We sell bench automation from a catalogue to small assembly shops, test labs and technical colleges.
We need a four-axis SCARA robot arm that picks, places, turns and presses small parts. Our controller cabinet already exists.

1. Carry 6 kg, reach 500 mm, lift through 200 mm, and press down with 100 N.
2. Swing 6 kg at full reach half a turn, side to side, in 0.7 s. Raise it 200 mm in 0.3 s. Turn a tool of 0.05 kg m² half round in 0.3 s.
3. Return to a taught point within ±0.05 mm.
4. Pass the tool end over trays 130 mm high, and reach down to the table top.
5. Our tools clamp on a 20 mm h7 round shank, 25 mm of it free, with a hole of at least 12 mm through it for hose and wires. Their leads fit a 15-way high-density D-sub socket on the arm.
6. Bolt to our bench plate: four M8 on a 150 mm square, and two 6 mm dowels 150 mm apart, 25 mm behind the front pair.
7. Run from our controller: 200 V, 800 W of motors in all. Its cables end in a 24-pin size 6B heavy-duty plug and a 25-pin D-sub.
8. On power loss the tool must not drop. A user must be able to free it by hand with a button. The arm must know its position at switch-on, with no battery to change.
9. A runaway at full speed with 6 kg must end at a stop with nothing breaking off. Cheap wear parts may be renewed.
10. Weigh no more than 20 kg, so that one person can set it up, and fit under a shelf 750 mm above the table.
11. Work in dry rooms, IP20, two shifts a day.
12. 3,000 a year, at a works cost under 2,500 euros without the controller.

# The design

## What the moves ask of the joints

Stretched, with 6 kg, the arm has about 2.6 kg m² about the shoulder; the payload alone gives 6 × 0.5² = 1.5. At 420°/s (7.3 rad/s), half a turn in 0.7 s leaves 0.27 s for speeding up: 2.6 × 7.3 / 0.27 = 70 N m. The elbow must drag the outer arm along, about 34 N m: 6 × 0.5 × 0.275 × 27 = 22 for the payload, the rest for the arm itself. The tool's half turn in 0.3 s asks 4π / 0.3² = 140 rad/s², or 7 N m.

## Layout: keep the lift light

| Choice | Taken | Alternative, and why it loses |
|---|---|---|
| Lift | Only the tool shaft moves, about 6.6 kg with load | Lifting both arms moves 16 kg: 16 × (9.8 + 9.3) = 306 N at 1.1 m/s, 340 W, over 40 % of the supply |
| Shoulder and elbow gears | Strain wave, 50:1 | A planetary with 3 arc minutes of backlash gives 0.44 mm at 500 mm |
| Roll drive | Two belts in series, 10.5:1 | One 3:1 belt gives 0.96 × 3 = 2.9 N m. One 10.5:1 belt on a 20-tooth pinion needs a wheel 200 mm across, in an arm 124 wide |
| Cables | A conduit over the elbow | Hollow motors and reducers hide them, but cost more |

The arms are 225 and 275 mm long. Heights follow from the trays. The spline nut ends 200 mm above the table; below it come 10 mm of overtravel, an 11 mm collar and 30 mm of free shank. That puts the tool end at 149 mm, and at −51 mm after the stroke.

## Drives

| Axis | Drive | Needed | Available at peak |
|---|---|---|---|
| Shoulder | 400 W, size 25 reducer | 70 N m | 98 N m |
| Elbow | 200 W, size 20 reducer | 34 N m | 56 N m |
| Lift | 100 W, 1.5:1 belt, 20 mm lead | about 205 N: 6.6 × (9.8 + 9.3) = 126 for shaft and load, the rest to spin up the nut, both pulleys and the motor | 390 N |
| Roll | 100 W, 10.5:1 belts | 7 N m | 9.4 N m |

The motors add up to the 800 W allowed. A size 20 reducer at the shoulder would stop at 56 N m. Each reducer's crossed roller bearing also carries the arm. At the shoulder that is about 60 N m of tilt at rest, and 90 while the load is raised: 126 × 0.5 = 63 for shaft and load, the rest for the arms. The bearing's catalogue moment has still to be set against it.

## Shoulder and elbow

The shoulder motor hangs inside the base, under a steel flange that also seats the reducer. The elbow motor stands on the outer arm, shaft down. Its flange enters the same 51 mm bore that is machined in line with the reducer's seat, so motor and reducer share an axis. O-rings keep the grease in.

## One shaft that lifts and turns

The shaft is a bought ball screw spline, 20 mm across with a 14 mm bore, in two rotary nuts. Turning the screw nut lifts it; turning the spline nut rolls it, and the screw nut must then turn along or the shaft climbs.

At 1,100 mm/s the lift motor runs at 1,100 / 20 × 1.5 × 60 = 4,950 rpm. A 10 mm lead would give 0.55 m/s at that speed, and 0.36 s for the stroke before any acceleration.

The second roll belt works hardest: 0.96 × 3.5 / 0.0105 = 320 N at the motor's peak, against 400 N allowed for its 20 mm width. Its pinion therefore runs between two bearings 34 mm apart, in a carrier that slides to set the tension.

Both small motors have 0.48 N m brakes. The lift brake holds 0.48 × 1.5 × 2π / 0.02 = 226 N against 65 N of shaft and load. The roll brake is needed too, since the load also tries to turn the shaft.

## Stopping a runaway

At full speed the stretched arm brings ½ × 2.6 × 7.33² = 70 J to the shoulder stop. The urethane pad gives about 12 mm, so the force climbs to 2 × 70 / 0.012 = 12 kN. A motor still pushing adds 98 × 0.012 / 0.082 = 14 J, so the force must be worked out again with it. A steel stud under the inner arm meets the pad, and two ribs lead its force into the arm's walls. The elbow's 38 J over 7 mm makes 11 kN, also before its motor's push, taken by a lug cast on the outer arm. Rubber ends the shaft's downward travel; upward the lower collar meets the spline nut bare, a blow not yet calculated.

## Pieces and processes

At 3,000 a year dies and moulds pay; stamping tools for the few sheet parts do not.

| Pieces | Material | Process, and what it asks |
|---|---|---|
| Base, both arms | A380 | Die cast: draft, open ribbed shapes, machined seats |
| Motor flanges, nut plate | C45 | Turned from tube, drilled |
| Spindle | C45 | Turned, ground |
| Shoulder stud | 42CrMo4 | Turned, broached |
| Pulleys, pinion | 6061-T6 | Turned from toothed bar |
| Carrier | 6061-T6 | Turned, milled; one bore for both bearings |
| Stop collars | 11SMnPb30 | Turned, slit |
| Eccentrics | Sintered steel | Pressed |
| Stop pads | TPU | Milled from sheet, too thick to injection mould well |
| Cover, shroud | ABS | Injection moulded, 2.5 and 2 mm walls |
| Top panel and its support, cable anchors, rear plate, motor plates | DC01 | Laser cut; all but the plates bent |

Motors, reducers, ball screw spline, belts, bearings, connectors and conduit fittings are bought.

## Cables

Both controller cables plug into the base's rear plate. One harness rises through a 740 mm conduit and enters the roof on the elbow axis, where the elbow's turning only twists it. It carries the leads of the three motors and encoders in the outer arm, the brake supply, earth and 15 tool wires. The tool's hose goes through the hollow shaft.

## Build and service

1. Build the shoulder motor, flange and reducer as one unit, and lower it into the base.
2. Bolt on the inner arm with its stops.
3. Fit roll drive and shroud to the outer arm, bolt it to the elbow reducer, and lower in the elbow motor.
4. Add the lift motor, then the shaft with its screw nut. Tighten the nut plate last, with the shaft through both nuts.
5. Fit panel and harness, slide the cover over the free conduit, then lead the conduit into the base and close the rear plate.

With the cover lifted, an 8 mm socket reaches all three belt eccentrics from above.

## Check against the brief

| Target | Verdict |
|---|---|
| 6 kg, 500 mm, 200 mm | Met by drives and geometry; shoulder bearing's moment to be checked, arm stiffness to be tested |
| Press 100 N | Met by the lift drive, 130 N rated |
| Half-turn swing, 0.7 s | Met by calculation, 0.62 s |
| Lift, 0.3 s | Met by calculation, about 0.23 s |
| Tool half turn, 0.3 s | Met by calculation, 0.26 s |
| ±0.05 mm | To be tested |
| Trays 130 mm, table top | Met, 149 and −51 mm |
| Tool shank, hole and socket | Met: 30 mm free, 14 mm hole, 15 ways; three ball grooves, 0.5 mm deep, run along the shank |
| Bench plate | Met: four 9 mm holes on a 150 mm square; a 6 mm hole and slot 150 mm apart, 25 mm behind the front pair |
| 200 V, 800 W, both plugs | Met: 400 + 200 + 2 × 100 = 800 W; 24-pin size 6B and 25-pin D-sub sockets |
| No drop, no battery | Met: 226 N held against 65 N; battery-free absolute encoders |
| Release button | Met only while the controller's 24 V is on; missed after a power loss, when it cannot free the brakes. A hand may be trapped, so before any robot is sold the lift needs a brake outside its motor, in place of the one inside, with a hand release that the button works without current; it may cost height under the cover |
| Runaway | To be tested on shoulder (once its ribs are thicker), elbow and lift; missed on the roll, which has no stop and could wind up the tool's hose and wires, and behind the shoulder, where the shaft can hit base and conduit first. The first delivery must wait for a stop on the spline nut that yields over about 45°, or 0.79 rad: ½ × 0.05 × 35² = 31 J then puts 2 × 31 / 0.79 = 78 N m on the shaft's ball grooves, to be checked against their rating. It may leave the roll less than one turn |
| 20 kg | Met, 17 kg (base 6, inner arm 3, outer arm 7, harness 1); outside brake, roll stop and wider deck must fit in the other 3 kg |
| 750 mm shelf | To be tested; conduit crown estimated at 650 mm |
| IP20 | Met; the gap round the shaft at the neck is 10.5 mm, under the limit of 12.5 |
| Two shifts | Belt and conduit life to be tested; reducer and ball screw life to be worked out, for the years that the buyer must name; the shoulder's rated 39 N m asks for about 1 s of rest after each full 6 kg swing, and the roll's 3.1 N m for about 1.2 s after each half turn of the 0.05 kg m² tool |
| 2,500 euros | Not costed; castings, belts for the roll and the outside conduit serve it, but quotes must show it before the dies are ordered |

Weak spots, of which the first three stay open:

- After a full runaway the ribs by the shoulder stud may yield locally, at an estimated 200 MPa against 160. The pad is then renewed, but the arm is no cheap wear part: before its die is cut, the ribs must grow from 5.6 mm to over 5.6 × 200 / 160 = 7 mm, and further for the motor's push.
- 100 N sideways at the lowered tool may bend the shaft by about 0.7 mm, and the reducers' twist adds to that. The brief names no side force, so we must ask what the tools need.
- The controller must keep the shaft out of a strip 240 mm wide behind the shoulder, or it hits base and conduit. A runaway does not obey it, so before the dies are cut the shoulder and elbow stops must move in until the shaft cannot get there even with both pads squeezed, and the base's deck must widen to carry the shoulder pad. With the half turn at full reach kept, that means about 91° and 95°, depending on how far the pads give; the tool then stays √(225² + 275² + 2 × 225 × 275 × cos 95°) = 340 mm from the shoulder axis, against 135 now.
- Shoulder and elbow have no brakes, so they can be pushed round with the power off.

The model does not have these changes yet: it still lacks the lift's outside brake with its hand release, the roll stop, the thicker ribs and the wider deck, and its shoulder and elbow stops have not moved in.

design.py (build123d, millimetres) builds the pieces and their assembly, and ends with product, the parts list, where each made piece names the folder of its shop programs. Its other words: bodies: what moves as one, the first standing still; joins: how the copies of a body hold; joints: a tree, each at 0 in the pose drawn; flexible: thin and springy; stops: copies that meet at the end of a range; couples: gears, screws, belts and cables; order: each copy with the way it comes from, and how far; show: about six seconds of the product at work; stands: false if it is held, hung or bolted down; mounted: what a wall, door or bench holds; in_place: wound, tied or threaded where it sits; carries: the load of its use; yearly: how many are made in a year; spec: the ratings, loads, sizes and flows of such a product; drives: what moves each axis; tools: tool points with their payload; unit: two parts of one bought reducer or screw; harnesses: wires and cables with their ends, holds and runs, cut to length. Part 1 of 3:

FILE: design.py
"""Four-axis SCARA robot: 6 kg, 500 mm reach, 200 mm stroke."""
import functools
import math
from collections import namedtuple

from build123d import *


# ---- Axes and pose
ARM1, ARM2 = 225, 275
J1_LIMIT, J2_LIMIT, J4_LIMIT = 132, 150, 360
STROKE, OVER_TOP, OVER_BOTTOM = 200, 10, 11.8
J1_POSE, J2_POSE = -90, 128.5  # from straight ahead
RATIO = 50  # both strain wave reducers

# ---- Shop sizes
STOCK = 0.5  # on the machined faces of die castings
CAST_FILLET = 1.2
FIT = 0.04  # a pilot under its bore, or a seat over its pressed ring
LEAD_IN = 0.5
EDGE_BREAK = 0.3  # milled on the open cut edges of base and inner arm, which are drawn square
PITCH = {3: 0.5, 4: 0.7, 5: 0.8, 6: 1.0, 8: 1.25, 10: 1.5}
CLEAR = {3: 3.4, 4: 4.5, 5: 5.5, 6: 6.6, 8: 9, 10: 10.5}
COUNTERBORE = {3: 6, 4: 8, 5: 9.5}
CLINCH_HOLE, CLINCH_D, CLINCH_H = 5.4, 7.9, 2  # M4 self-clinching nuts
WASHER_T, LOCK_WASHER_T, NUT_H = 0.8, 0.5, 3.2  # M4
SHEET = 2  # panels; bent on a radius of one thickness


def polar(radius, angle, centre=(0, 0)):
    return centre[0] + radius * math.cos(math.radians(angle)), centre[1] + radius * math.sin(math.radians(angle))


def bolt_circle(d, count, start=0, centre=(0, 0)):
    return [polar(d / 2, start + 360 * k / count, centre) for k in range(count)]


def both_sides(*points):
    return [(x, side * y) for x, y in points for side in (1, -1)]


def slope(angle):
    return math.tan(math.radians(angle))


# ---- Bought drives, to their catalogues
Key = namedtuple("Key", "side length depth hub at")  # DIN 6885: how deep in shaft and hub, and its middle from the motor's face or the spindle's end
Servo = namedtuple("Servo", "side length flange pilot pcd screw shaft reach brake key end_screw")
SERVO_400 = Servo(60, 98, 6, 50, 70, 5, 14, 30, 0, Key(5, 18, 3, 2.3, 17), 5)
SERVO_200 = SERVO_400._replace(length=76, key=None)
SERVO_100 = Servo(40, 100, 5, 30, 46, 4, 8, 25, 26, Key(3, 14, 1.8, 1.4, 14), 3)
ENCODER_H, SHAFT_SHOULDER, SHAFT_FLAT, END_THREAD, END_GAP = 24, 3.5, 0.5, {3: 6, 5: 12}, 0.5
SOCKET_OUT, SOCKET_SIDE, POWER_MOUTH, ENCODER_MOUTH = 7, 7, 24, 17  # the mouths lie so far short of the motor's end
BRAKE_DISC_D, BRAKE_DISC_T, BRAKE_DISC_Z, BRAKE_HUB, BRAKE_PLAY = 30, 3, 4, 12, 0.3  # the disc floats on its square hub
Reducer = namedtuple("Reducer", "d pcd holes screw spline_d spline_pcd cam spline_h ring_top height")
SIZE_25 = Reducer(110, 102, 16, 4, 85, 77, 61, 10, 29, 32.5)
SIZE_20 = Reducer(90, 84, 12, 3, 70, 62, 49, 8, 24, 27)
SPLINE_HOLES = 12
SEALS = {SIZE_25: ((66, 1.5), (89, 1.5)), SIZE_20: ((54, 1), (75, 1.5))}  # O-rings: circular spline, flexspline
MOTOR_SEAL, HUB_SEAL = (50, 1), (51, 1.5)  # O-rings: round a motor's pilot, and inside the J2 bolt circle
SQUEEZED, SPREAD = 0.78, 1.32  # groove depth and width over cord

# ---- Base
COLUMN_R, COLLAR_R, COLLAR_Z, BASE_H = 65, 67.5, 145, 165
FOOT_W, FOOT_H, FOOT_FRONT, FOOT_CORNER, FOOT_BLEND = 170, 11, 66, 7, 4
RELIEF_W, RELIEF_H = 132, 1
BASE_REAR, BASE_DRAFT = 160, 0.6  # drawn fore and aft from the J1 axis
ROOM_R, ROOM_Z, ROOM_CORNER, SOLE_POCKET = 59, (10.5, 158.5), (2.5, 4.2), 5
FOOT_SQUARE, FOOT_MIDDLE = 150, 25  # four M8 mounting bolts
FOOT_HOLES = [(i * FOOT_SQUARE / 2, FOOT_MIDDLE + j * FOOT_SQUARE / 2) for i in (1, -1) for j in (1, -1)]
DOWEL_D, DOWEL_SLOT, DOWELS = 6, 2, [(i * FOOT_SQUARE / 2, -25) for i in (1, -1)]  # a 6 H7 hole and a slot
DECK_BORE, CONDUIT_AT = 96, (0, 135)
REAR_SCREWS = [(i * 59.7, z) for i in (1, -1) for z in (5.5, 161.2)]  # x, z
FLANGE_H, FLANGE_SPIGOT, FLANGE_SEAT, FLANGE_PCD = 10.5, 6, 9, 123
FLANGE_SCREWS, FLANGE_SCREW_SEAT, SPLINE_SCREW_SEAT = bolt_circle(FLANGE_PCD, 8, 22.5), 6, 0.5
BASE_EARTHS, EARTH_Y = [(46, 14.5), (0, 14.5)], 140  # the earth screws, in the ends of two ribs on the floor: x, z
EARTH_RIB, EARTH_GROOVE, EARTH_FACE = 8.4, 5, 10

# ---- Inner arm: from the J1 axis and its underside
ARM1_Z, ARM1_H, ARM1_R, ARM1_DRAFT = 178, 51, (61, 53.3), 2
ARM1_WALL, ARM1_SKIN, ARM1_RIB = 6.2, 5, 3.2
BRACE_END, BRACE_T, BRACE_TAPER = (22.5, 57.5), 5.6, 0.8  # two braces lead the striker's force past the bolt bosses into the walls
J1_SEAT = BASE_H + FLANGE_SEAT + SIZE_25.height - ARM1_Z
J1_SCREW_SEAT, J2_SEAT, J2_DECK = 46, 48, 42

# ---- Outer arm: from the J2 axis and its underside
ARM2_Z = 245
TAIL_X, TAIL_R, NOSE_R, FLANK_R = -24, 48, 54.3, 1100  # the cover's lower edge
FLOOR, POST_D, POST_DRAFT, POST_RIB = 5, 8.4, 1, 3.2
RIM_H, RIM_LOW, RIM_RAMP, RIM_BLEND, RIM_IN, RIM_WALL = 46, 18, (16, 42), 20, (4.4, 5.6), 3.4
SPLINE_SEAT = ARM1_Z + J2_SEAT + SIZE_20.height - ARM2_Z
# The hub's bore passes the oval cam and centres the J2 flange; it is bored in line with the circular spline's seat.
HUB_D, HUB_BORE, HUB_WEB, HUB_POCKET, HUB_H = 81, HUB_SEAL[0], 14, 72, 19
ADAPTER_D, ADAPTER_H, ADAPTER_SPIGOT, ADAPTER_SCREWS = 88, 8, 2, both_sides(polar(40, 28), polar(40, 152))
ADAPTER_BORE, ADAPTER_NECK = 36, 55
RING_RELIEF_D, RING_RELIEF_H = 76, 1  # over the reducer's inner ring, so that the arm bears on the circular spline alone
ELBOW_ROOM, ELBOW_BEAD_D, ELBOW_BEAD_H = 91.4, 94, 2  # the blend round the reducer's outer ring
QUILL = (ARM2, 0)

# ---- End stops: urethane pads, 60 Shore D, pressed over the heads of M10 screws
# A runaway at full speed with 6 kg brings 70 J to J1 and 38 J to J2: 12 kN over 12 mm of pad, and 11 kN over 7 mm. A pad so struck is renewed.
J1_STOP, J2_STOP, J1_STOP_R, J2_STOP_R = 133, 150.7, 82, 58  # the angles at which the pads are met, and how far from the axes
BUFFER_H, BUFFER_HOLE, BUFFER_CORNER = 12, 15.7, 1.5
STRIKER_AT, STRIKER_D, STRIKER_H = (J1_STOP_R, 0), (15.5, 13.5), 8.8
STRIKER_SHANK, STRIKER_SEAT, STRIKER_L, STRIKER_BOSS = 12, 23, 39, 21  # a fitted shank, and M10 beyond it
STRIKER_RELIEF, STRIKER_KEY, STRIKER_SOCKET = (7.7, 3), 6, (5, 6.5)  # the relief's diameter and width; the depths of hexagon and hole
J1_BUFFER_R, J1_BUFFER_W, J1_BUFFER_SCREWS = (COLLAR_R + 1, 104), 124, [(-25, 86.5), (25, 86.5)]
BUFFER_BAR = (74, 25, 10)  # tapped, under the deck
J2_BUFFER_AT, J2_BUFFER_W = (ARM1 - J2_STOP_R, 0), 21
J2_BUFFER_R, J2_BUFFER_BACK, J2_BUFFER_Z, J2_STOP_BOSS = 66, 30, ARM1_H - 1.5, 18  # it lies in a recess
LUG_R, LUG_ANGLE, LUG_H, LUG_CORNER = 64, 8, 14.5, 3  # its faces are radial, as are the pad's
LUG_CORE_AT, LUG_CORE_D = (55.5, 0), 4.6
PLINTH_R, PLINTH_ANGLES, PLINTH_H = 66, (26, 9.5), 4.5  # the lug's sloping root

# ---- Ball screw spline
SHAFT_D, SHAFT_BORE, SHAFT_L, SHAFT_Z, LEAD = 20, 14, 410, 149 - ARM2_Z, 20
COLLAR_D, COLLAR_H, COLLAR_FROM_TIP = 38, 11, 30
COLLAR_SLIT, COLLAR_SCREW, COLLAR_SEAT, COLLAR_WELL = 1.5, 13.5, 5.5, 7.4
SNAP_GROOVE, SNAP_D, SNAP_T, SNAP_RECESS, SNAP_DEPTH = 19.2, 22.7, 1.2, 23, 2.7  # the SW 20 ring that backs the upper collar
BUMPER = (22, 34, 3)  # bore, outside, height
NUT_RING_D, NUT_RING_H, NUT_FLANGE_D, NUT_FLANGE_H, NUT_PCD = 48, 21, 64, 6, 56
NUT_HEAD_D, NUT_HEAD_H, NUT_TAIL_D, NUT_PILOT = 39.5, 12, 35, 24
SPLINE_NUT_L, SPLINE_NUT_PCD, SCREW_NUT_L, SCREW_NUT_PCD = 59, 30, 45, 31
SPLINE_NUT_Z = SHAFT_Z + COLLAR_FROM_TIP + COLLAR_H + OVER_TOP + SPLINE_NUT_L  # the nuts' pulley faces
SCREW_NUT_Z = SHAFT_Z + SHAFT_L - COLLAR_H - STROKE - OVER_BOTTOM - BUMPER[2] - SCREW_NUT_L
NUT_SEAT, NUT_POCKET, NUT_BOSS_D, NUT_BOSS_H = SPLINE_NUT_Z - NUT_HEAD_H - NUT_FLANGE_H, 65, 72, 11
NUT_PLATE_D, NUT_PLATE_H, NUT_PLATE_SEAT, NUT_PLATE_BORE = 85, 10, 8, 48
NUT_PLATE_FLAT = 36.5  # lets a socket wrench down to the carrier's eccentric
NUT_PLATE_Z = SCREW_NUT_Z + NUT_HEAD_H - NUT_PLATE_SEAT
NUT_PLATE_SCREWS = both_sides(polar(38.5, 40), polar(38.5, 110))
REGISTER_D, REGISTER_H = 70, 2.5  # the nut plate's spigot, in a seat bored in line with the spline nut's

# ---- Belt drives, 3GT profile
BELT_PITCH, BELT_CORD, BELT_BACK, TOOTH_H, TOOTH_R = 3, 0.38, 1.26, 1.14, 0.85
GROOVE_PLAY, GROOVE_LIP = 0.02, 0.4
Stage = namedtuple("Stage", "small large length width z")
LIFT = Stage(36, 54, 363, 9, 32)
ROLL_1 = Stage(20, 70, 315, 9, -8.5)
ROLL_2 = Stage(22, 66, 285, 20, 9.5)


def pitch_r(teeth):
    return teeth * BELT_PITCH / math.tau


def tip_r(teeth):
    return pitch_r(teeth) - BELT_CORD


def face_width(stage):
    return stage.width + 2 * BELT_PLAY


def pulley_z(stage):
    return stage.z - BELT_PLAY - RIM_T


def centres(stage):
    free = stage.length - BELT_PITCH * (stage.small + stage.large) / 2
    return round((free + math.sqrt(free**2 - 8 * (pitch_r(stage.large) - pitch_r(stage.small)) ** 2)) / 4, 1)


J3_X = ARM2 - centres(LIFT)
SPINDLE_X = ARM2 - centres(ROLL_2)
J4_X = SPINDLE_X - centres(ROLL_1)
RIM_T, STAKE, BELT_PLAY = 1, 0.4, 0.5  # pulley flanges, their countersink, and the room beside a belt
SMALL_RIM, LARGE_RIM = (15, 24), (24, 38)  # bore, outside
# Each belt is tensioned from above, by an 8 mm socket on its eccentric, and the screws in the slots then clamp it.
# The second roll belt is set first, to 160 N a strand: about 1 N m on the socket.
SLIDE, CAM_D, CAM_H, CAM_KEY, ECCENTRIC_H, ECCENTRIC_BORE = 4, 16, 4.2, 8, 9, 4.2
PLATE_L, PLATE_W, PLATE_T, PLATE_POSTS = 42, 94, 3, both_sides((-12, 40), (12, 40))
*PLATE_SCREWS, PLATE_ECCENTRIC = PLATE_POSTS
J3_PLATE_Z, J4_PLATE_Z = 44, 15.5
# A motor pulley is keyed, and an end screw draws it against the shaft's shoulder.
J3_PULLEY_H, J4_PULLEY_H = (z + PLATE_T - SHAFT_SHOULDER - pulley_z(stage) for z, stage in ((J3_PLATE_Z, LIFT), (J4_PLATE_Z, ROLL_1)))
PULLEY_GRIP, PULLEY_HUB_D, PULLEY_WELL = SERVO_100.reach - SHAFT_SHOULDER + END_GAP, 16, 11.5
PULLEY_WASHER, WHEEL_WASHER = (3.2, 10, 1.2), (4.3, 14, 1.5)  # bore, outside, height
PULLEY_BORE, PULLEY_SPIGOT, PULLEY_WEB, PULLEY_DISH, LIFT_PULLEY_H = 21, 2, 6, 42, 12
ROLL_PULLEY_SKIRT = SPLINE_NUT_Z - ROLL_2.z + BELT_PLAY  # reaches down over the nut's head, which centres it
WHEEL_Z, WHEEL_H, WHEEL_WEB, WHEEL_DISH, WHEEL_HUB_D, WHEEL_HUB_H = ROLL_1.z - BELT_PLAY, face_width(ROLL_1), 5, 56, 18, 5.5
BELT_WAY_R, BELT_WAY_H = (15.5, 36), 2  # the recess over the first roll belt
# The pinion runs between two bearings; the carrier's back stands between the belt's strands.
BEARING_BORE, BEARING_D, BEARING_W, BEARING_TRACK, SHOULDER_D = 10, 26, 8, 15.1, 14  # 6000, shielded and greased for life
BEARING_Z, PINION_BORE, PINION_PRESS, PINION_H = (-1.5, 32.5), 12, 0.05, face_width(ROLL_2) + 2 * RIM_T  # H7/x6; the pinion is pressed on at 150 C
CARRIER_Z, CARRIER_D, CARRIER_FLANGE, CARRIER_FLANGE_H, CARRIER_SCREWS = 9, 33, 68, 4.2, both_sides((0, 29))
CARRIER_LIP, CARRIER_LIP_D, CARRIER_BACK_D, CARRIER_BACK_W, CARRIER_BACK_X = 1.5, 22.5, 42, 17, 7.5
CARRIER_NOSE, CARRIER_CHANNEL, CARRIER_CORNER = 22, 40, 5
CARRIER_PLAN = [(-17, CARRIER_FLANGE / 2), (7, CARRIER_FLANGE / 2), (CARRIER_NOSE, 9)]
CARRIER_ECCENTRIC = (SPINDLE_X + CARRIER_NOSE + CAM_D / 2, -SLIDE / 2)
# The carrier's tongue slides in a guide between two rails of the arm, which keeps it square within 0.2 degrees.
GUIDE_L, GUIDE_W, GUIDE_CORNER, GUIDE_PLAY, TONGUE_H = 50, 47, 6, 0.1, 6.5
RAIL_Y, RAIL_W, RAIL_RUN = 30, 15, 26
CARRIER_ENDS = (BEARING_Z[0] - CARRIER_LIP - CARRIER_Z, BEARING_Z[1] + BEARING_W + 3 - CARRIER_Z)
CARRIER_WINDOW = (pulley_z(ROLL_2) - 1 - CARRIER_Z, pulley_z(ROLL_2) + PINION_H - CARRIER_Z)
CIRCLIP_D, CIRCLIP_T, CIRCLIP_GROOVE = 27.2, 1.2, 1.3  # DIN 472
SPINDLE_Z, SPINDLE_KEY = WHEEL_Z - WHEEL_HUB_H + END_GAP, SERVO_100.key._replace(length=10, at=4.6)

# ---- Cover and shroud, in the outer arm's frame
COVER_WALL, SKIRT_H, ROOF_Z, ROOF_EDGE = 2.5, 52.5, 174, 7
SKIRT_IN, WALL_IN, ROOF_IN = 2.9, 7.6, 14.8  # how far the skirt's top, the wall's foot and the roof lie inside the lower edge
CREST_X, CREST_R, ROOF_FALL = 122, 60, 21.5
NECK_R, NECK_TOP, NECK_BAND, NECK_STEP, NECK_FLARE, NECK_BORE, NECK_BLEND = 24.2, 149.5, 15, 0.6, 2.5, 41, 5
FLUTES, FLUTE_R, FLUTE_LIP = both_sides((237, 46.5)), 5.5, 10
NICHES, NICHE_R, NICHE_LIP, COVER_POST_Z, COVER_SEAT = both_sides((-45, 30)), 4.6, 1.5 * COVER_WALL, SKIRT_H - COVER_WALL, 54
ROOF_SCREWS, WINDOW_R, WINDOW_X = both_sides((102, 28), (-30, 16)), 26.5, 74
SHROUD_WALL, SHROUD_TAIL_R, SHROUD_W, SHROUD_H, KEEL_H = 2, 18.5, 38.5, 14, 25
BOWL_R, BOWL_BLEND, SLEEVE_R, SLEEVE_H, SLEEVE_BORE = 42.5, 20, 29, 41, 40
CHIN_R, CHIN_CONE, CHIN_H, CHIN_FLAT = (39, 31.5), (17.5, 23.5), 26.5, 32.5  # the step, cone and band between bowl and sleeve, with a flat at the nose
SHROUD_CORNER = SHROUD_WALL / 2  # inside, where its walls meet
SHROUD_SCREWS = [(145, 0), *both_sides((240, 29))]

# ---- Panels, sockets and boards
PANEL_Z, LEG_FOOT_Z, LEG_FOOT = ROOF_Z - COVER_WALL, 25, 16
PANEL_LEG_X, PANEL_LEG_W, PANEL_FEET = -45, 24, both_sides((-58.5, 6))
PANEL_EDGE = [(-39, PANEL_LEG_W / 2), (-39, 18), (-28, 24.5), (0, 29), (109, 36)]
SUPPORT_X, SUPPORT_Y, SUPPORT_W, SUPPORT_TOP, SUPPORT_FOOT_Z = 60, 30, 28, 21, 47
SUPPORT_SCREWS, SUPPORT_FEET = ([(SUPPORT_X + i * 7, y) for i in (1, -1)] for y in (16, 42))
TIE_Z, TIE_SLOT, TIE_BAR = 124, (8, 4), 8
BUTTON_AT, BUTTON_D, USER_AT = (87, 0), 16, (38, -8.5)
FITTING_D, FITTING_H, FITTING_THREAD, FITTING_GRIP, CONDUIT_D = 50, 26, 32, 13, 31
ANCHOR_R, ANCHOR_OFF, ANCHOR_TAB, ANCHOR_DROP, ANCHOR_FINGER = 20, 10, (24, 36), 19, 10
Dsub = namedtuple("Dsub", "posts cut body shell")  # IEC 60807 shells E and B: between the posts, and length and width of the rest
DSUB_E, DSUB_B = Dsub(25, (20.5, 11.4), (19.3, 10.7), (16.3, 7.9)), Dsub(47, (42.5, 11.4), (41.3, 10.7), (39, 8.4))
REAR_PLATE_W, REAR_PLATE_Z = 127, (1.5, 165)  # the rear plate and all on it
POWER_AT, POWER_CUT, POWER_HOLES = (30, 56), (35, 52), both_sides((16, 35), (-16, 35))  # the panel cut-out of a size 6B heavy-duty connector
REAR_USER_AT, EARTH_AT, SIGNAL_AT = (-36, 125), (36, 112), (-36, 62)
SIGNAL_PLACE = Pos(SIGNAL_AT) * Rot(0, 0, 180)  # the row of 13 pins lies toward the board's middle
SIGNAL_BOARD, SIGNAL_BOARD_AT, SIGNAL_BOARD_HOLES, STANDOFF_H = (48, 76), (-27, 62), both_sides((-19, 33), (19, 33)), 8
GYRO_BOARD, GYRO_BOARD_X, GYRO_BOARD_Z, GYRO_BOARD_HOLES = (44, 58), 68, 50, both_sides((-17, 24), (17, 24))
BOARD_T, BOARD_HOLE, ARM_EARTH_AT, LUG_T = 1.6, 3.2, (62, -39), 0.8


def moved(points, x, y=0):
    return [(px + x, py + y) for px, py in points]


# The outer arm's screw posts: places, height, thread
POSTS = [
    ([*FLUTES, *NICHES, ARM_EARTH_AT], COVER_POST_Z, 4),
    (moved(PLATE_POSTS, J3_X), J3_PLATE_Z, 4),
    (moved(NUT_PLATE_SCREWS, ARM2), NUT_PLATE_Z, 4),
    (SUPPORT_FEET, SUPPORT_FOOT_Z, 4),
    (PANEL_FEET, LEG_FOOT_Z, 4),
    (moved(PLATE_POSTS, J4_X), J4_PLATE_Z, 4),
    (moved(GYRO_BOARD_HOLES, GYRO_BOARD_X), GYRO_BOARD_Z, 3),
    (SHROUD_SCREWS, CARRIER_Z, 3),
    ([CARRIER_ECCENTRIC], CARRIER_Z, 4),
]
# Its ribs, each with its mirror image: from, to, height. The crossed pair takes the twist, and those from the hub the bending
RIB_T, HUB_CHEEK, CHEEK_CORE_D, CHEEK_CORES = 3.6, 16, 5, both_sides((-8.5, 40.5), (0, 41), (8.5, 41))
RIB_H, LOW_RIB_H, BULKHEAD_X, J3_POSTS = 45, 28.5, 88, moved(PLATE_POSTS, J3_X)[::2]
RIBS = [((34, -48), (BULKHEAD_X, 29), RIB_H), ((BULKHEAD_X, 0), (BULKHEAD_X, 54.5), RIB_H),
        ((37, 0), (68, 0), RIB_H), ((36, 19.1), moved(GYRO_BOARD_HOLES, GYRO_BOARD_X)[0], RIB_H),
        ((J3_POSTS[0][0], 0), J3_POSTS[0], LOW_RIB_H), ((J3_POSTS[0][0], 21), J3_POSTS[1], LOW_RIB_H)]
THREAD_DEPTH = {3: 7, 4: 9.5, 5: 10.5, 10: 18.5}

# ---------------------------------------------------------------- Features
CUT, ON_AXIS = Mode.SUBTRACT, [(0, 0)]
UP = (Align.CENTER, Align.CENTER, Align.MIN)


def rod(d, z0, z1, at=ON_AXIS, mode=Mode.ADD, plane=Plane.XY):
    with Locations(*[plane.location * Pos(x, y, min(z0, z1)) for x, y in at]):
        Cylinder(d / 2, abs(z1 - z0), align=UP, mode=mode)


def bore(d, z0, z1, at=ON_AXIS, plane=Plane.XY):
    rod(d, z0, z1, at, CUT, plane)


def tap_drill_depth(m):
    return THREAD_DEPTH[m] + 2 * PITCH[m]


def blind_thread(m, face, at, way=-1, plane=Plane.XY):
    bore(m, face, face + way * THREAD_DEPTH[m], at, plane)
    bore(m - PITCH[m], face, face + way * tap_drill_depth(m), at, plane)


def post(d, tip, root, at=ON_AXIS, draft=1.5, stock=0, mode=Mode.ADD):
    """A drafted boss or core pin, d across at its tip, and longer by the stock."""
    way = math.copysign(1, tip - root)
    ends = sorted([(root, d / 2 + abs(tip - root) * slope(draft)), (tip + way * stock, d / 2 - stock * slope(draft))])
    with Locations(*[(x, y, ends[0][0]) for x, y in at]):
        Cone(ends[0][1], ends[1][1], ends[1][0] - ends[0][0], align=UP, mode=mode)


def block(length, width, z0, z1, at=ON_AXIS, mode=Mode.ADD):
    with Locations(*[(x, y, z0) for x, y in at]):
        Box(length, width, z1 - z0, align=UP, mode=mode)


def polygon(points):
    """A face through (x, y) or (x, y, corner radius)."""
    if sum(a[0] * b[1] - a[1] * b[0] for a, b in zip(points, [*points[1:], points[0]])) < 0:
        points = points[::-1]
    with BuildSketch() as face:
        Polygon(*[p[:2] for p in points], align=None)
        for x, y, radius in (p for p in points if len(p) == 3):
            fillet(face.vertices().sort_by_distance((x, y, 0))[0], radius)
    return face.sketch


def turned(points, x=0, mode=Mode.ADD, arc=360):
    revolve(Pos(x, 0) * (Plane.XZ * polygon(points)), Axis((x, 0, 0), (0, 0, -1)), arc, mode=mode)


def raised(face, z0, z1, mode=Mode.ADD):
    extrude(Pos(0, 0, z0) * face, z1 - z0, dir=(0, 0, 1), mode=mode)


def drafted(*levels, mode=Mode.ADD):
    """A ruled solid through (height, outline) pairs."""
    loft([Pos(0, 0, z) * face for z, face in levels], ruled=True, mode=mode)


def link(x0, r0, x1, r1):
    """Two circles on the x axis and their outer tangents."""
    angle = math.degrees(math.acos((r0 - r1) / (x1 - x0)))
    a, b = both_sides(polar(r0, angle, (x0, 0))), both_sides(polar(r1, angle, (x1, 0)))
    with BuildSketch() as face:
        with BuildLine():
            ThreePointArc(a[0], (x0 - r0, 0), a[1])
            Line(a[1], b[1])
            ThreePointArc(b[1], (x1 + r1, 0), b[0])
            Line(b[0], a[0])
        make_face()
    return face.sketch


def rib(start, end, half, taper=0):
    run = Vector(end) - Vector(start)
    return Pos(start) * Rot(0, 0, math.degrees(math.atan2(run.Y, run.X))) * polygon([(0, -half), (run.length, taper - half), (run.length, half - taper), (0, half)])


def slots(at, width=CLEAR[4], length=SLIDE):
    with BuildSketch() as face:
        with Locations(*at):
            SlotCenterToCenter(length, width)
    return face.sketch


def rounded(length, width, radius, inset=0):
    with BuildSketch() as face:
        RectangleRounded(length - 2 * inset, width - 2 * inset, radius - inset)
    return face.sketch


def about_x(half):
    """A face through these points and their mirror images."""
    return polygon([*half, *[(p[0], -p[1], *p[2:]) for p in half[::-1]]])


def hexagon(flats):
    return polygon(bolt_circle(flats / math.cos(math.pi / 6), 6))


def ring(inside, outside, height):
    with BuildPart() as part:
        rod(outside, 0, height)
        bore(inside, 0, height)
    return part.part


# ---------------------------------------------------------------- Base
def column(half_section, mode=Mode.ADD):
    """Round in front of the J1 axis, and drafted from there to the rear face."""
    turned([(0, half_section(0)[0][1]), *half_section(0), (0, half_section(0)[-1][1])], arc=180, mode=mode)
    halves = [(y, half_section(y * slope(BASE_DRAFT))) for y in (0, BASE_REAR)]
    loft([Plane.XZ.offset(-y) * polygon([*half, *[(-p[0], *p[1:]) for p in half[::-1]]]) for y, half in halves], ruled=True, mode=mode)


def deck_underside(y):
    return ROOM_Z[1] + y * slope(BASE_DRAFT)


def base_room():
    """What the core leaves: its bevelled corners take the screws of flange and rear plate"""
    (low, high), (a, b) = ROOM_Z, ROOM_CORNER
    with BuildPart() as part:
        column(lambda d: [(ROOM_R - a - 3 + d, low - 3 - d), (ROOM_R + d, low + a - d, 3), (ROOM_R + d, high - b + d, 3), (ROOM_R - b - 3 + d, high + 3 + d)])
        ends = (-COLUMN_R, BASE_REAR)
        side = [(y, ROOM_Z[0] - y * slope(BASE_DRAFT)) for y in ends] + [(y, deck_underside(y)) for y in ends[::-1]]
        extrude(Plane.YZ * polygon(side), COLUMN_R, both=True, mode=Mode.INTERSECT)
        for x, z in BASE_EARTHS:
            halves = [(y, EARTH_RIB / 2 + (EARTH_Y - y) * slope(BASE_DRAFT)) for y in (-COLUMN_R, EARTH_Y + STOCK)]
            loft([Plane.XZ.offset(-y) * Pos(x, z) * Rot(0, 0, -90) * link(0, r, z, r) for y, r in halves], ruled=True, mode=CUT)
    return part.part


def sole_pocket():
    """The foot is hollow underneath, but for its rim and the bolt pads"""
    with BuildSketch() as face:
        with Locations((0, (BASE_REAR - FOOT_FRONT) / 2)):
            Rectangle(FOOT_W - 12, BASE_REAR + FOOT_FRONT - 10)
        with Locations(*[(x + math.copysign(5, x), y) for x, y in FOOT_HOLES + DOWELS]):
            SlotCenterToCenter(10, 15, mode=CUT)
        with Locations(*[(x, BASE_REAR - 5) for x, _ in REAR_SCREWS[::2]]):
            SlotCenterToCenter(12, 7, rotation=90, mode=CUT)
        fillet([v for v in face.vertices() if abs(abs(v.X) - FOOT_W / 2 + 6) < 0.01], 1.5)
    return face.sketch


def earth_groove(x, inset):
    """Hollows an earth rib from the sole, up to its tapped end."""
    front, rear = EARTH_GROOVE / 2 - math.sqrt(ROOM_R**2 - x**2), EARTH_Y - 2 * THREAD_DEPTH[4]
    return Pos(x, (front + rear) / 2) * Rot(0, 0, 90) * slots(ON_AXIS, EARTH_GROOVE - 2 * inset, rear - front)


def base_casting(stock=0):
    half, fore, aft = FOOT_W / 2, FOOT_FRONT * slope(BASE_DRAFT), BASE_REAR * slope(BASE_DRAFT)
    with BuildPart() as part:
        sections = [(y, half - d, FOOT_H - d) for y, d in ((-FOOT_FRONT, fore), (0, 0), (BASE_REAR, aft))]
        loft([Plane.XZ.offset(-y) * polygon([(-w, -stock), (w, -stock), (w, h, 3), (-w, h, 3)]) for y, w, h in sections], ruled=True)
        corners = [(half - fore + 0.2, -FOOT_FRONT, FOOT_CORNER), (half + 1, 0), (half - aft + 0.2, BASE_REAR, FOOT_CORNER)]
        raised(polygon([*corners, *[(-p[0], *p[1:]) for p in corners[::-1]]]), -1, FOOT_H + 1, Mode.INTERSECT)
        toe = COLUMN_R + FOOT_BLEND + 1
        column(lambda d: [(toe - d, -stock), (toe - d, FOOT_H - 0.9 - d), (COLUMN_R - d, FOOT_H - 0.9 - d, FOOT_BLEND), (COLUMN_R - d, BASE_H + stock)])
        block(FOOT_W, 20, -1, 2 * FOOT_H, [(0, -FOOT_FRONT - 10)], CUT)
        turned([(0, COLLAR_Z - 10), (COLUMN_R - 1, COLLAR_Z - 10), (COLLAR_R, COLLAR_Z, 6), (COLLAR_R, BASE_H + stock), (0, BASE_H + stock)])
        add(base_room(), mode=CUT)
        relief = [(-RELIEF_W / 2 - 2, RELIEF_H - 2), (RELIEF_W / 2 + 2, RELIEF_H - 2), (RELIEF_W / 2, RELIEF_H), (-RELIEF_W / 2, RELIEF_H)]
        extrude(Plane.XZ * polygon(relief), BASE_REAR + 1, both=True, mode=CUT)
        with BuildPart(mode=CUT):
            extrude(Pos(0, 0, -1) * sole_pocket(), SOLE_POCKET + 1, taper=5)
            fillet(edges().group_by(Axis.Z)[-1], CAST_FILLET / 2)
        for x, z in BASE_EARTHS:
            drafted((SOLE_POCKET, earth_groove(x, 0)), (z, earth_groove(x, 0.5)), mode=CUT)
        post(DOWEL_D - 2.5, FOOT_H - 4, -1, DOWELS, 3, mode=CUT)
        post(CLEAR[8] - 2, FOOT_H - 3, -1, FOOT_HOLES, 3, mode=CUT)
        post(5, BASE_H - 6, BASE_H + 1, [p for k, p in enumerate(bolt_circle(FLANGE_PCD, 40, 22.5)) if k % 5 and p[1] < 20], 3, mode=CUT)
        post(2.5, BASE_H - 5, BASE_H + 1, FLANGE_SCREWS, mode=CUT)
        post(DECK_BORE - 3 * STOCK, ROOM_Z[1] - 1, BASE_H + 1, draft=2, mode=CUT)
        post(FITTING_THREAD + 0.4, ROOM_Z[1] - 1, BASE_H + 1, [CONDUIT_AT], 2, mode=CUT)
    return part.part


def make_base():
    with BuildPart() as part:
        add(base_casting())
        bore(DECK_BORE, ROOM_Z[1] - 1, BASE_H)
        blind_thread(4, BASE_H, FLANGE_SCREWS)
        bore(CLEAR[10], ROOM_Z[1], BASE_H, J1_BUFFER_SCREWS)
        bore(CLEAR[8], 0, FOOT_H, FOOT_HOLES)
        bore(DOWEL_D, 0, FOOT_H, DOWELS[:1])
        raised(slots(DOWELS[1:], DOWEL_D, DOWEL_SLOT), 0, FOOT_H, CUT)
        blind_thread(3, -BASE_REAR, REAR_SCREWS, 1, Plane.XZ)
        bore(EARTH_FACE, -BASE_REAR, -EARTH_Y, BASE_EARTHS, Plane.XZ)
        blind_thread(4, -EARTH_Y, BASE_EARTHS, 1, Plane.XZ)
    return part.part


def motor_seal_seat(face, way):
    """From the flange's face into the motor's pilot bore."""
    inside, cord = MOTOR_SEAL
    outside, floor = inside / 2 + SPREAD * cord, face + way * SQUEEZED * cord
    return [(outside, face), (outside, floor), (inside / 2, floor)]


def j1_flange_profile():
    """(radius, height), from the bore's lower end round the outside."""
    pilot, spigot, seat, c = SERVO_400.pilot / 2, (DECK_BORE - FIT) / 2, SIZE_25.spline_d / 2, LEAD_IN
    return [*motor_seal_seat(-FLANGE_SPIGOT, 1)[::-1], (spigot - c, -FLANGE_SPIGOT), (spigot, c - FLANGE_SPIGOT), (spigot, 0),
            (COLLAR_R - c, 0), (COLLAR_R, c), (COLLAR_R, FLANGE_H - c), (COLLAR_R - c, FLANGE_H),
            (seat + c, FLANGE_H), (seat, FLANGE_H - c), (seat, FLANGE_SEAT), (pilot, FLANGE_SEAT)]


def motor_holes(servo):
    return bolt_circle(servo.pcd, 4, 45)


def spline_holes(size):
    return bolt_circle(size.spline_pcd, SPLINE_HOLES)


def ring_holes(size, x=0):
    return bolt_circle(size.pcd, size.holes, 180 / size.holes, (x, 0))


def make_j1_flange():
    with BuildPart() as part:
        turned(j1_flange_profile())
        bore(CLEAR[4], 0, FLANGE_H, FLANGE_SCREWS)
        bore(COUNTERBORE[4], FLANGE_SCREW_SEAT, FLANGE_H, FLANGE_SCREWS)
        bore(CLEAR[4], -FLANGE_SPIGOT, FLANGE_H, spline_holes(SIZE_25))
        bore(COUNTERBORE[4], -FLANGE_SPIGOT, SPLINE_SCREW_SEAT, spline_holes(SIZE_25))
        blind_thread(5, -FLANGE_SPIGOT, motor_holes(SERVO_400), 1)
    return part.part


# ---------------------------------------------------------------- Inner arm
def inner_arm_plan(inset):
    return link(0, ARM1_R[0] - inset, ARM1, ARM1_R[1] - inset)


def inner_arm_pockets():
    """The channel, parted by the braces, the ribs and the stops' bosses"""
    with BuildSketch() as face:
        add(inner_arm_plan(ARM1_WALL))
        add([rib(STRIKER_AT, end, BRACE_T / 2, BRACE_TAPER) for end in both_sides(BRACE_END)], mode=CUT)
        add(rib(STRIKER_AT, (2 * ARM1, 0), ARM1_RIB / 2), mode=CUT)
        with Locations(STRIKER_AT):
            Circle(STRIKER_BOSS / 2, mode=CUT)
        with Locations(J2_BUFFER_AT):
            Circle(J2_STOP_BOSS / 2, mode=CUT)
            Rectangle(ARM1_RIB, 2 * ARM1_R[0], mode=CUT)
    return face.sketch


def inner_arm_casting(stock=0):
    under_skin = ARM1_H - ARM1_SKIN
    with BuildPart() as part:
        drafted((0, inner_arm_plan(0)), (ARM1_H, inner_arm_plan(ARM1_H * slope(ARM1_DRAFT))))
        fillet(part.edges().group_by(Axis.Z)[-1], 1.5)
        for pocket in inner_arm_pockets().faces():
            with BuildPart(mode=CUT):
                extrude(pocket, under_skin, taper=1.3)
                fillet(edges().filter_by_position(Axis.Z, 1, ARM1_H), CAST_FILLET)
        post(SIZE_20.d + 8, J2_DECK, under_skin + 1, [(ARM1, 0)], 5)
        post(7.4, under_skin, STRIKER_SEAT - 1, [STRIKER_AT], mode=CUT)
        post(STRIKER_SHANK - 2, STRIKER_SEAT - STOCK, 0, [STRIKER_AT], mode=CUT)
        post(SIZE_25.d + 1.5, J1_SEAT - 5, 0, draft=2, mode=CUT)
        post(SIZE_25.d - 4, J1_SEAT - STOCK, J1_SEAT - 6, draft=3, mode=CUT)
        post(SIZE_25.pcd - 8, J1_SEAT - STOCK, under_skin + 1)
        post(10.4, J1_SEAT - STOCK, under_skin + 1, ring_holes(SIZE_25))
        post(85, under_skin, 0, draft=2.2, mode=CUT)  # grease room
        post(9, 22, 0, [J2_BUFFER_AT], 2, mode=CUT)
        post(7.3, J2_BUFFER_Z - tap_drill_depth(10), ARM1_H, [J2_BUFFER_AT], mode=CUT)
        drafted(*[(z, Pos(ARM1, 0) * j2_buffer_plan(play)) for z, play in ((J2_BUFFER_Z, 0.2), (ARM1_H, 0.4))], mode=CUT)
        post(COUNTERBORE[4] - 1.2, J1_SCREW_SEAT + STOCK, ARM1_H, ring_holes(SIZE_25), 4, mode=CUT)
        post(3.2, J1_SEAT + 6, ARM1_H, ring_holes(SIZE_25), mode=CUT)
        post(SIZE_20.d - 3 * STOCK, J2_SEAT + stock, ARM1_H, [(ARM1, 0)], 5, mode=CUT)
    return part.part


def make_inner_arm():
    with BuildPart() as part:
        add(inner_arm_casting())
        bore(SIZE_25.d, 0, J1_SEAT)
        bore(CLEAR[4], J1_SEAT, ARM1_H, ring_holes(SIZE_25))
        bore(COUNTERBORE[4], J1_SCREW_SEAT, ARM1_H, ring_holes(SIZE_25))
        bore(SIZE_20.d, J2_SEAT, ARM1_H, [(ARM1, 0)])
        bore(CLEAR[3], J2_DECK, J2_SEAT, ring_holes(SIZE_20, ARM1))
        blind_thread(10, J2_BUFFER_Z, [J2_BUFFER_AT])
        bore(STRIKER_SHANK, 0, STRIKER_SEAT, [STRIKER_AT])
        blind_thread(10, STRIKER_SEAT, [STRIKER_AT], 1)
    return part.part


# ---------------------------------------------------------------- End stops
def striker_profile():
    (root, tip), shank, end, c = (d / 2 for d in STRIKER_D), (STRIKER_SHANK - FIT) / 2, STRIKER_SEAT - END_GAP, 0.8
    return [(0, -STRIKER_H), (tip - c, -STRIKER_H), (tip, c - STRIKER_H), (root, -LEAD_IN), (root, 0), (shank, 0), (shank, end - LEAD_IN),
            (shank - LEAD_IN, end), (5, end), (5, STRIKER_L - 1), (4, STRIKER_L), (0, STRIKER_L)]


def make_j1_striker():
    with BuildPart() as part:
        turned(striker_profile())
        add(Pos(0, 0, STRIKER_SEAT - END_GAP) * ring(STRIKER_RELIEF[0], STRIKER_SHANK, STRIKER_RELIEF[1]), mode=CUT)
        bore(STRIKER_KEY, -STRIKER_H, STRIKER_SOCKET[1] - STRIKER_H)
        raised(hexagon(STRIKER_KEY + 2 * FIT), -STRIKER_H, STRIKER_SOCKET[0] - STRIKER_H, CUT)
    return part.part


def make_j1_buffer():
    """An arc about the J1 axis. The striker meets either end squarely, in line with the nearer screw"""
    angle = 180 - J1_STOP - math.degrees(math.asin(STRIKER_D[0] / 2 / J1_STOP_R))
    with BuildPart() as part:
        with BuildSketch():
            Circle(J1_BUFFER_R[1])
            Circle(J1_BUFFER_R[0], mode=CUT)
            add(polygon([(0, 0), *[polar(2 * J1_BUFFER_R[1], 90 + side * angle) for side in (1, -1)]]), mode=Mode.INTERSECT)
            Rectangle(J1_BUFFER_W, 3 * J1_BUFFER_R[1], mode=Mode.INTERSECT)
            fillet(vertices(), BUFFER_CORNER)
        extrude(amount=BUFFER_H)
        bore(BUFFER_HOLE, 0, BUFFER_H, J1_BUFFER_SCREWS)
    return part.part


def make_buffer_bar():
    length, width, height = BUFFER_BAR
    with BuildPart() as part:
        block(length, width, -height, 0)
        bore(10, -height, 0, [(x, 0) for x, _ in J1_BUFFER_SCREWS])
    return part.part


def j2_buffer_plan(play=0):
    """From the J2 axis, back along the inner arm."""
    angle, near, far = 180 - J2_STOP - LUG_ANGLE, J2_STOP_R - J2_BUFFER_W / 2, J2_STOP_R + J2_BUFFER_W / 2
    with BuildSketch() as face:
        add(about_x([(*corner, BUFFER_CORNER) for corner in ((-near, near * slope(angle)), polar(J2_BUFFER_R, 180 - angle), (-far, J2_BUFFER_BACK / 2))]))
        if play:
            offset(amount=play)
    return face.sketch


def make_j2_buffer():
    with BuildPart() as part:
        raised(j2_buffer_plan(), 0, BUFFER_H)
        bore(BUFFER_HOLE, 0, BUFFER_H, [(-J2_STOP_R, 0)])
    return part.part


def lug_plan(radius, angles):
    return about_x([polar(SIZE_20.d / 2 - 1, angles[0]), (*polar(radius, angles[1]), LUG_CORNER)])


def stop_lug():
    """Under the outer arm: the lug on its sloping root, and the bead round the reducer."""
    with BuildPart() as part:
        drafted((-LUG_H, lug_plan(LUG_R - 0.3, 2 * [LUG_ANGLE - 0.3])), (-PLINTH_H, lug_plan(LUG_R, 2 * [LUG_ANGLE])), (0, lug_plan(PLINTH_R, PLINTH_ANGLES)))
        post(ELBOW_BEAD_D, -ELBOW_BEAD_H, 0, draft=45)
        post(ELBOW_ROOM, 0, -LUG_H, draft=2.5, mode=CUT)
        drafted((-LUG_H, outer_plan(RIM_IN[0] + 0.5)), (0, outer_plan(RIM_IN[0])), mode=Mode.INTERSECT)
    return part.part


# ---------------------------------------------------------------- Outer arm, cover and shroud
def flank_centre():
    a, b, span = FLANK_R - TAIL_R, FLANK_R - NOSE_R, ARM2 - TAIL_X
    along = (a * a - b * b + span * span) / (2 * span)
    return Vector(TAIL_X + along, -math.sqrt(a * a - along * along))


def outer_plan(inset):
    """The barrel-shaped outline of the cover: tail, two flanks and nose."""
    centre = flank_centre()
    tail, waist, nose = (both_sides(tuple(centre + (Vector(x, 0) - centre).normalized() * (FLANK_R - inset))[:2]) for x in (TAIL_X, ARM2 / 2, ARM2))
    with BuildSketch() as face:
        with BuildLine():
            ThreePointArc(tail[0], (TAIL_X - TAIL_R + inset, 0), tail[1])
            ThreePointArc(tail[1], waist[1], nose[1])
            ThreePointArc(nose[1], (ARM2 + NOSE_R - inset, 0), nose[0])
            ThreePointArc(nose[0], waist[0], tail[0])
        make_face()
    return face.sketch


def rib_to_rim(place, half):
    """The outline of a rib from a post into the nearest wall."""
    x, y = place
    flank = (flank_centre().X, math.copysign(flank_centre().Y, -y))
    centre, radius = ((TAIL_X, 0), TAIL_R) if x < TAIL_X else (QUILL, NOSE_R) if x > ARM2 else (flank, FLANK_R)
    out = Vector(place) - Vector(centre)
    return rib(place, Vector(centre) + out.normalized() * (radius - RIM_IN[1] - RIM_WALL / 2), half)


def belt_way(inset):
    return link(J4_X, BELT_WAY_R[0] - inset, SPINDLE_X, BELT_WAY_R[1] - inset)


def guide(inset=0):
    return Pos(SPINDLE_X, 0) * rounded(GUIDE_L, GUIDE_W, GUIDE_CORNER, inset)


def outer_arm_casting(stock=0):
    inside = RIM_IN[1] + RIM_WALL
    with BuildPart() as part:
        drafted((0, outer_plan(RIM_IN[0])), (RIM_H, outer_plan(RIM_IN[1])))
        drafted((FLOOR, outer_plan(inside + 1)), (RIM_H, outer_plan(inside)), mode=CUT)
        fillet(part.edges().filter_by_position(Axis.Z, FLOOR - 1, FLOOR + 1), CAST_FILLET)
        for places, top, m in POSTS:
            for place in places if top > HUB_H and m == 4 else ():
                high = min(top, RIM_H) - 1
                drafted((1, rib_to_rim(place, POST_RIB / 2 + high * slope(POST_DRAFT))), (high, rib_to_rim(place, POST_RIB / 2)))
        with BuildPart():
            for start, end, high in RIBS:
                for ends in dict.fromkeys(zip(both_sides(start), both_sides(end))):
                    drafted((1, rib(*ends, RIB_T / 2 + high * slope(POST_DRAFT))), (high, rib(*ends, RIB_T / 2)))
            post(ADAPTER_D + 3, RIM_LOW - 1, RIM_H + 1, mode=CUT)
        ramp = [(-ARM2, RIM_LOW), (RIM_RAMP[0], RIM_LOW, RIM_BLEND), (RIM_RAMP[1], RIM_H), (-ARM2, RIM_H)]
        extrude(Plane.XZ * polygon(ramp), 2 * NOSE_R, both=True, mode=CUT)
        with BuildPart():
            raised(outer_plan(RIM_IN[1] + 1), 1, RIM_LOW + 0.5)
            extrude(Plane.XZ * polygon([(-HUB_CHEEK - 1, 0), (HUB_CHEEK + 1, 0), (HUB_CHEEK, HUB_H), (-HUB_CHEEK, HUB_H)]), NOSE_R, both=True, mode=Mode.INTERSECT)
        post(HUB_D, HUB_H, 1, stock=stock)
        post(POST_D, HUB_H, 1, ADAPTER_SCREWS, stock=stock)
        for place in both_sides((SPINDLE_X, RAIL_Y)):
            drafted(*[(z, slots([place], RAIL_W + 2 * (CARRIER_Z - z) * slope(5), RAIL_RUN)) for z in (1, CARRIER_Z + stock)])
        for places, top, _ in POSTS:
            post(POST_D, top, 1, places, POST_DRAFT if top > HUB_H else 3, stock if top > CARRIER_Z else 0)
        post(NUT_BOSS_D, -NUT_BOSS_H, 0, [QUILL], 2)
        add(stop_lug())
        post(LUG_CORE_D, FLOOR / 2, -LUG_H, [LUG_CORE_AT], 1, mode=CUT)
        drafted((0, belt_way(0)), (BELT_WAY_H, belt_way(0.25)), mode=CUT)
        post(POST_D + 2, 0, BELT_WAY_H + 1, SHROUD_SCREWS[:1], 7)
        post(SIZE_20.spline_d - 4 * STOCK, SPLINE_SEAT - stock, 0, draft=3.5, mode=CUT)
        post(HUB_POCKET - 3 * STOCK, HUB_WEB + stock, HUB_H + 1, draft=3.5, mode=CUT)
        post(CHEEK_CORE_D, FLOOR - 1, HUB_H + 3, CHEEK_CORES, mode=CUT)
        post(POST_D / 2, RIM_LOW - 2, 0, NICHES, mode=CUT)
        post(HUB_BORE - 3 * STOCK, SPLINE_SEAT - 1, HUB_H, draft=3.5, mode=CUT)
        post(NUT_POCKET - 3 * STOCK, NUT_SEAT + stock, FLOOR + 1, [QUILL], 3.5, mode=CUT)
        post(NUT_RING_D - 4 * STOCK, -NUT_BOSS_H, 0, [QUILL], 3.5, mode=CUT)
        post(SMALL_RIM[1] + SLIDE, BELT_WAY_H, CARRIER_Z, [(J4_X, 0)], 5, mode=CUT)
        drafted((BELT_WAY_H, guide(2 * STOCK)), (CARRIER_Z + 1, guide(STOCK)), mode=CUT)
    return part.part

def make_outer_arm():
    with BuildPart() as part:
        add(outer_arm_casting())
        bore(SIZE_20.spline_d, 0, SPLINE_SEAT)
        bore(RING_RELIEF_D, 0, RING_RELIEF_H)
        bore(HUB_BORE, SPLINE_SEAT, HUB_WEB)
        bore(HUB_POCKET, HUB_WEB, HUB_H)
        bore(CLEAR[3], SPLINE_SEAT, HUB_WEB, spline_holes(SIZE_20))
        blind_thread(4, HUB_H, ADAPTER_SCREWS)
        bore(NUT_POCKET, NUT_SEAT, FLOOR, [QUILL])
        bore(NUT_RING_D, -NUT_BOSS_H, NUT_SEAT, [QUILL])
        bore(REGISTER_D, NUT_PLATE_Z - REGISTER_H - END_GAP, NUT_PLATE_Z, [QUILL])
        bore(4, -NUT_BOSS_H, NUT_SEAT, bolt_circle(NUT_PCD, 6, 0, QUILL))
        raised(guide(), BELT_WAY_H, CARRIER_Z, CUT)
        bore(4, 0, CARRIER_Z, moved(CARRIER_SCREWS, SPINDLE_X))
        for places, top, m in POSTS:
            if top > CARRIER_Z:
                blind_thread(m, top, places)
            else:
                bore(m, 0, top, places)
    return part.part


def wall_plan(inset, wall):
    """The outline above the skirt, with a soft flute over each front screw."""
    with BuildPart() as slab:
        raised(outer_plan(inset + wall), -1, 0)
        for x, y in FLUTES:
            side = math.copysign(1, y)
            raised(Pos(x, y - side * (inset - WALL_IN)) * Rot(0, 0, 90 * side) * link(0, FLUTE_R + wall, 18, 15 + wall), -1, 0, CUT)
        fillet([e for e in slab.edges().filter_by(Axis.Z) if FLUTE_R + wall < abs(e.center().X - FLUTES[0][0]) < 25], FLUTE_LIP - wall)
    return slab.faces().sort_by(Axis.Z)[-1]


def niche(x, y, grow):
    """The outline of the niche over a rear screw."""
    return Pos(x, y) * Rot(0, 0, math.degrees(math.atan2(y, x - TAIL_X))) * link(0, NICHE_R + grow, 18, NICHE_R + 3 + grow)


@functools.cache
def cover_body(wall):
    """The cover as a solid, that far inside its skin."""
    roof, crest, far = ROOF_Z - wall, CREST_X - wall * slope(ROOF_FALL / 2), ARM2 + NOSE_R
    lean = (ROOF_IN - WALL_IN) / (ROOF_Z - SKIRT_H)
    neck, band, ledge = NECK_R - wall, NECK_TOP - NECK_BAND, COVER_POST_Z if wall else COVER_SEAT
    with BuildPart() as skirt:
        drafted((0, outer_plan(wall)), (SKIRT_H - wall, outer_plan(SKIRT_IN + wall)))
        fillet(skirt.edges().group_by(Axis.Z)[-1], 2 - wall / 2)
    with BuildPart() as part:
        drafted((SKIRT_H - 5, wall_plan(WALL_IN - 5 * lean, wall)), (ROOF_Z + 5, wall_plan(ROOF_IN + 5 * lean, wall)))
        sky = [(-far, roof), (crest, roof, CREST_R - wall), (far, roof - (far - crest) * slope(ROOF_FALL)), (far, 2 * ROOF_Z), (-far, 2 * ROOF_Z)]
        extrude(Plane.XZ * polygon(sky), 2 * NOSE_R, both=True, mode=CUT)
        across = part.edges().filter_by(Axis.Y)
        fillet([e for e in part.edges() if e.bounding_box().min.Z > SKIRT_H and e not in across], ROOF_EDGE - wall)
        for x, y in NICHES:
            drafted((SKIRT_H - 5, niche(x, y, wall - 0.1)), (ROOF_Z, niche(x, y, wall + 2.2)), mode=CUT)
            fillet(part.edges(Select.NEW).filter_by_position(Axis.Z, SKIRT_H, ROOF_Z), NICHE_LIP - wall)
        drafted((SKIRT_H - 5, outer_plan(WALL_IN + wall - 0.2)), (ledge, outer_plan(WALL_IN + wall + 0.2)))
        foot = [(neck + 0.2, band)] if wall else [(neck + 0.2 + NECK_STEP, band), (neck + 0.2, band)]
        turned([(0, SKIRT_H), (foot[0][0] + (band - SKIRT_H) * slope(NECK_FLARE), SKIRT_H), *foot, (neck, NECK_TOP - wall, 0.8), (0, NECK_TOP - wall)], ARM2)
        ramp = part.faces().filter_by(GeomType.PLANE).sort_by_distance((ARM2 - 2 * NECK_R, 0, NECK_TOP))[0]
        fillet(ramp.inner_wires()[0].edges(), NECK_BLEND + wall)
        add(skirt.part)
    return part.part


def make_cover():
    with BuildPart() as part:
        add(cover_body(0))
        add(cover_body(COVER_WALL), mode=CUT)
        raised(link(0, WINDOW_R, WINDOW_X, WINDOW_R), PANEL_Z - 1, ROOF_Z, CUT)
        bore(NECK_BORE, NECK_TOP - 2 * COVER_WALL, NECK_TOP, [QUILL])
        bore(CLEAR[4], PANEL_Z - 1, ROOF_Z, ROOF_SCREWS)
        bore(CLEAR[4], COVER_POST_Z - 1, COVER_SEAT, FLUTES + NICHES)
    return part.part


@functools.cache
def shroud_body(wall):
    """The shroud as a solid, that far inside its skin: tail over the belt, keel over the wheel's hub, bowl round the nut."""
    def tail(inset):
        with BuildSketch() as face:
            add([link(J4_X, SHROUD_TAIL_R - inset, SPINDLE_X, SHROUD_W - inset), link(SPINDLE_X, SHROUD_W - inset, ARM2 - 5, SHROUD_W - inset)])
            with Locations(QUILL):
                Circle(BOWL_R - inset)
            fillet(face.vertices().filter_by_position(Axis.X, ARM2 - BOWL_R, ARM2), BOWL_BLEND + inset)
        return face.sketch

    def keel(inset):
        return link(SPINDLE_X, 14.5 - inset, ARM2, 34 - inset)

    (step, band), floor, root = (r - wall for r in CHIN_R), wall - SHROUD_H, SHROUD_CORNER + wall / 4
    with BuildPart() as part:
        drafted((wall - KEEL_H, keel(6.5 + 0.65 * wall)), (3 - SHROUD_H, keel(1.1 * wall)))
        fillet(part.edges().group_by(Axis.Z)[0], 3 - wall)
        with BuildPart():
            drafted((floor, tail(wall + 0.7)), (0, tail(wall)))
            fillet(edges().group_by(Axis.Z)[0], max(2.5 - wall, SHROUD_CORNER))
        fillet(part.faces().filter_by(Plane.XY).sort_by(Axis.Z)[1].inner_wires()[0].edges(), SHROUD_CORNER + wall)
        turned([(0, 0), (step + root, floor + 0.1), (step, floor + 0.1, root), (step - 0.2, wall / 2 - CHIN_CONE[0], 3 - wall), (band, wall / 2 - CHIN_CONE[1], root),
                (band - 0.2, wall - CHIN_H, 1 - wall / 4), (SLEEVE_R + 0.3 - wall, wall - CHIN_H, 0.5 + wall / 4),
                (SLEEVE_R - wall, wall - SLEEVE_H, max(1.5 - wall, SHROUD_CORNER)), (0, wall - SLEEVE_H)], ARM2)
        flat = [(CHIN_FLAT - wall, floor, root), (BOWL_R, floor), (BOWL_R, -CHIN_H), (CHIN_FLAT - wall - 0.5, -CHIN_H)]
        extrude(Plane.XZ * Pos(QUILL) * polygon(flat), BOWL_R, both=True, mode=CUT)
        post(7 + 2 * wall, wall - SHROUD_WALL, -KEEL_H, SHROUD_SCREWS, 1, mode=CUT)  # screw wells
    return part.part


def make_shroud():
    with BuildPart() as part:
        add(shroud_body(0))
        add(shroud_body(SHROUD_WALL), mode=CUT)
        bore(SLEEVE_BORE, -SLEEVE_H, 2 * SHROUD_WALL - SLEEVE_H, [QUILL])
        bore(CLEAR[3], -SHROUD_WALL, 0, SHROUD_SCREWS)
    return part.part


def j2_flange_profile():
    pilot, spigot, rim, c = SERVO_200.pilot / 2, (HUB_BORE - FIT) / 2, ADAPTER_D / 2, LEAD_IN
    inside, neck, web = ADAPTER_BORE / 2, ADAPTER_NECK / 2, HUB_WEB - HUB_H
    tip, shoulder = web - ADAPTER_SPIGOT, web + SQUEEZED * HUB_SEAL[1]
    return [(inside, tip), (spigot - c, tip), (spigot, tip + c), (spigot, shoulder), (neck, shoulder), (neck, 0), (rim - c, 0), (rim, c),
            (rim, ADAPTER_H - c), (rim - c, ADAPTER_H), *motor_seal_seat(ADAPTER_H, -1), (pilot, ADAPTER_H / 2), (inside, ADAPTER_H / 2)]


def make_j2_flange():
    with BuildPart() as part:
        turned(j2_flange_profile())
        bore(CLEAR[4], 0, ADAPTER_H, ADAPTER_SCREWS)
        bore(SERVO_200.screw, 0, ADAPTER_H, motor_holes(SERVO_200))
    return part.part


def nut_plate_profile():
    inside, seat, rim, c = NUT_PLATE_BORE / 2, NUT_FLANGE_D / 2, NUT_PLATE_D / 2, LEAD_IN
    spigot, low = (REGISTER_D - FIT) / 2, -REGISTER_H
    return [(inside, low + c), (inside + c, low), (spigot - c, low), (spigot, low + c), (spigot, 0), (rim - c, 0), (rim, c), (rim, NUT_PLATE_H - c), (rim - c, NUT_PLATE_H),
            (seat + c, NUT_PLATE_H), (seat, NUT_PLATE_H - c), (seat, NUT_PLATE_SEAT), (inside, NUT_PLATE_SEAT)]


def make_nut_plate():
    with BuildPart() as part:
        turned(nut_plate_profile())
        block(NUT_PLATE_D, NUT_PLATE_D, 0, NUT_PLATE_H, [(-NUT_PLATE_FLAT - NUT_PLATE_D / 2, 0)], CUT)
        bore(CLEAR[4], 0, NUT_PLATE_H, NUT_PLATE_SCREWS)
        bore(4, -REGISTER_H, NUT_PLATE_SEAT, bolt_circle(NUT_PCD, 6))
    return part.part
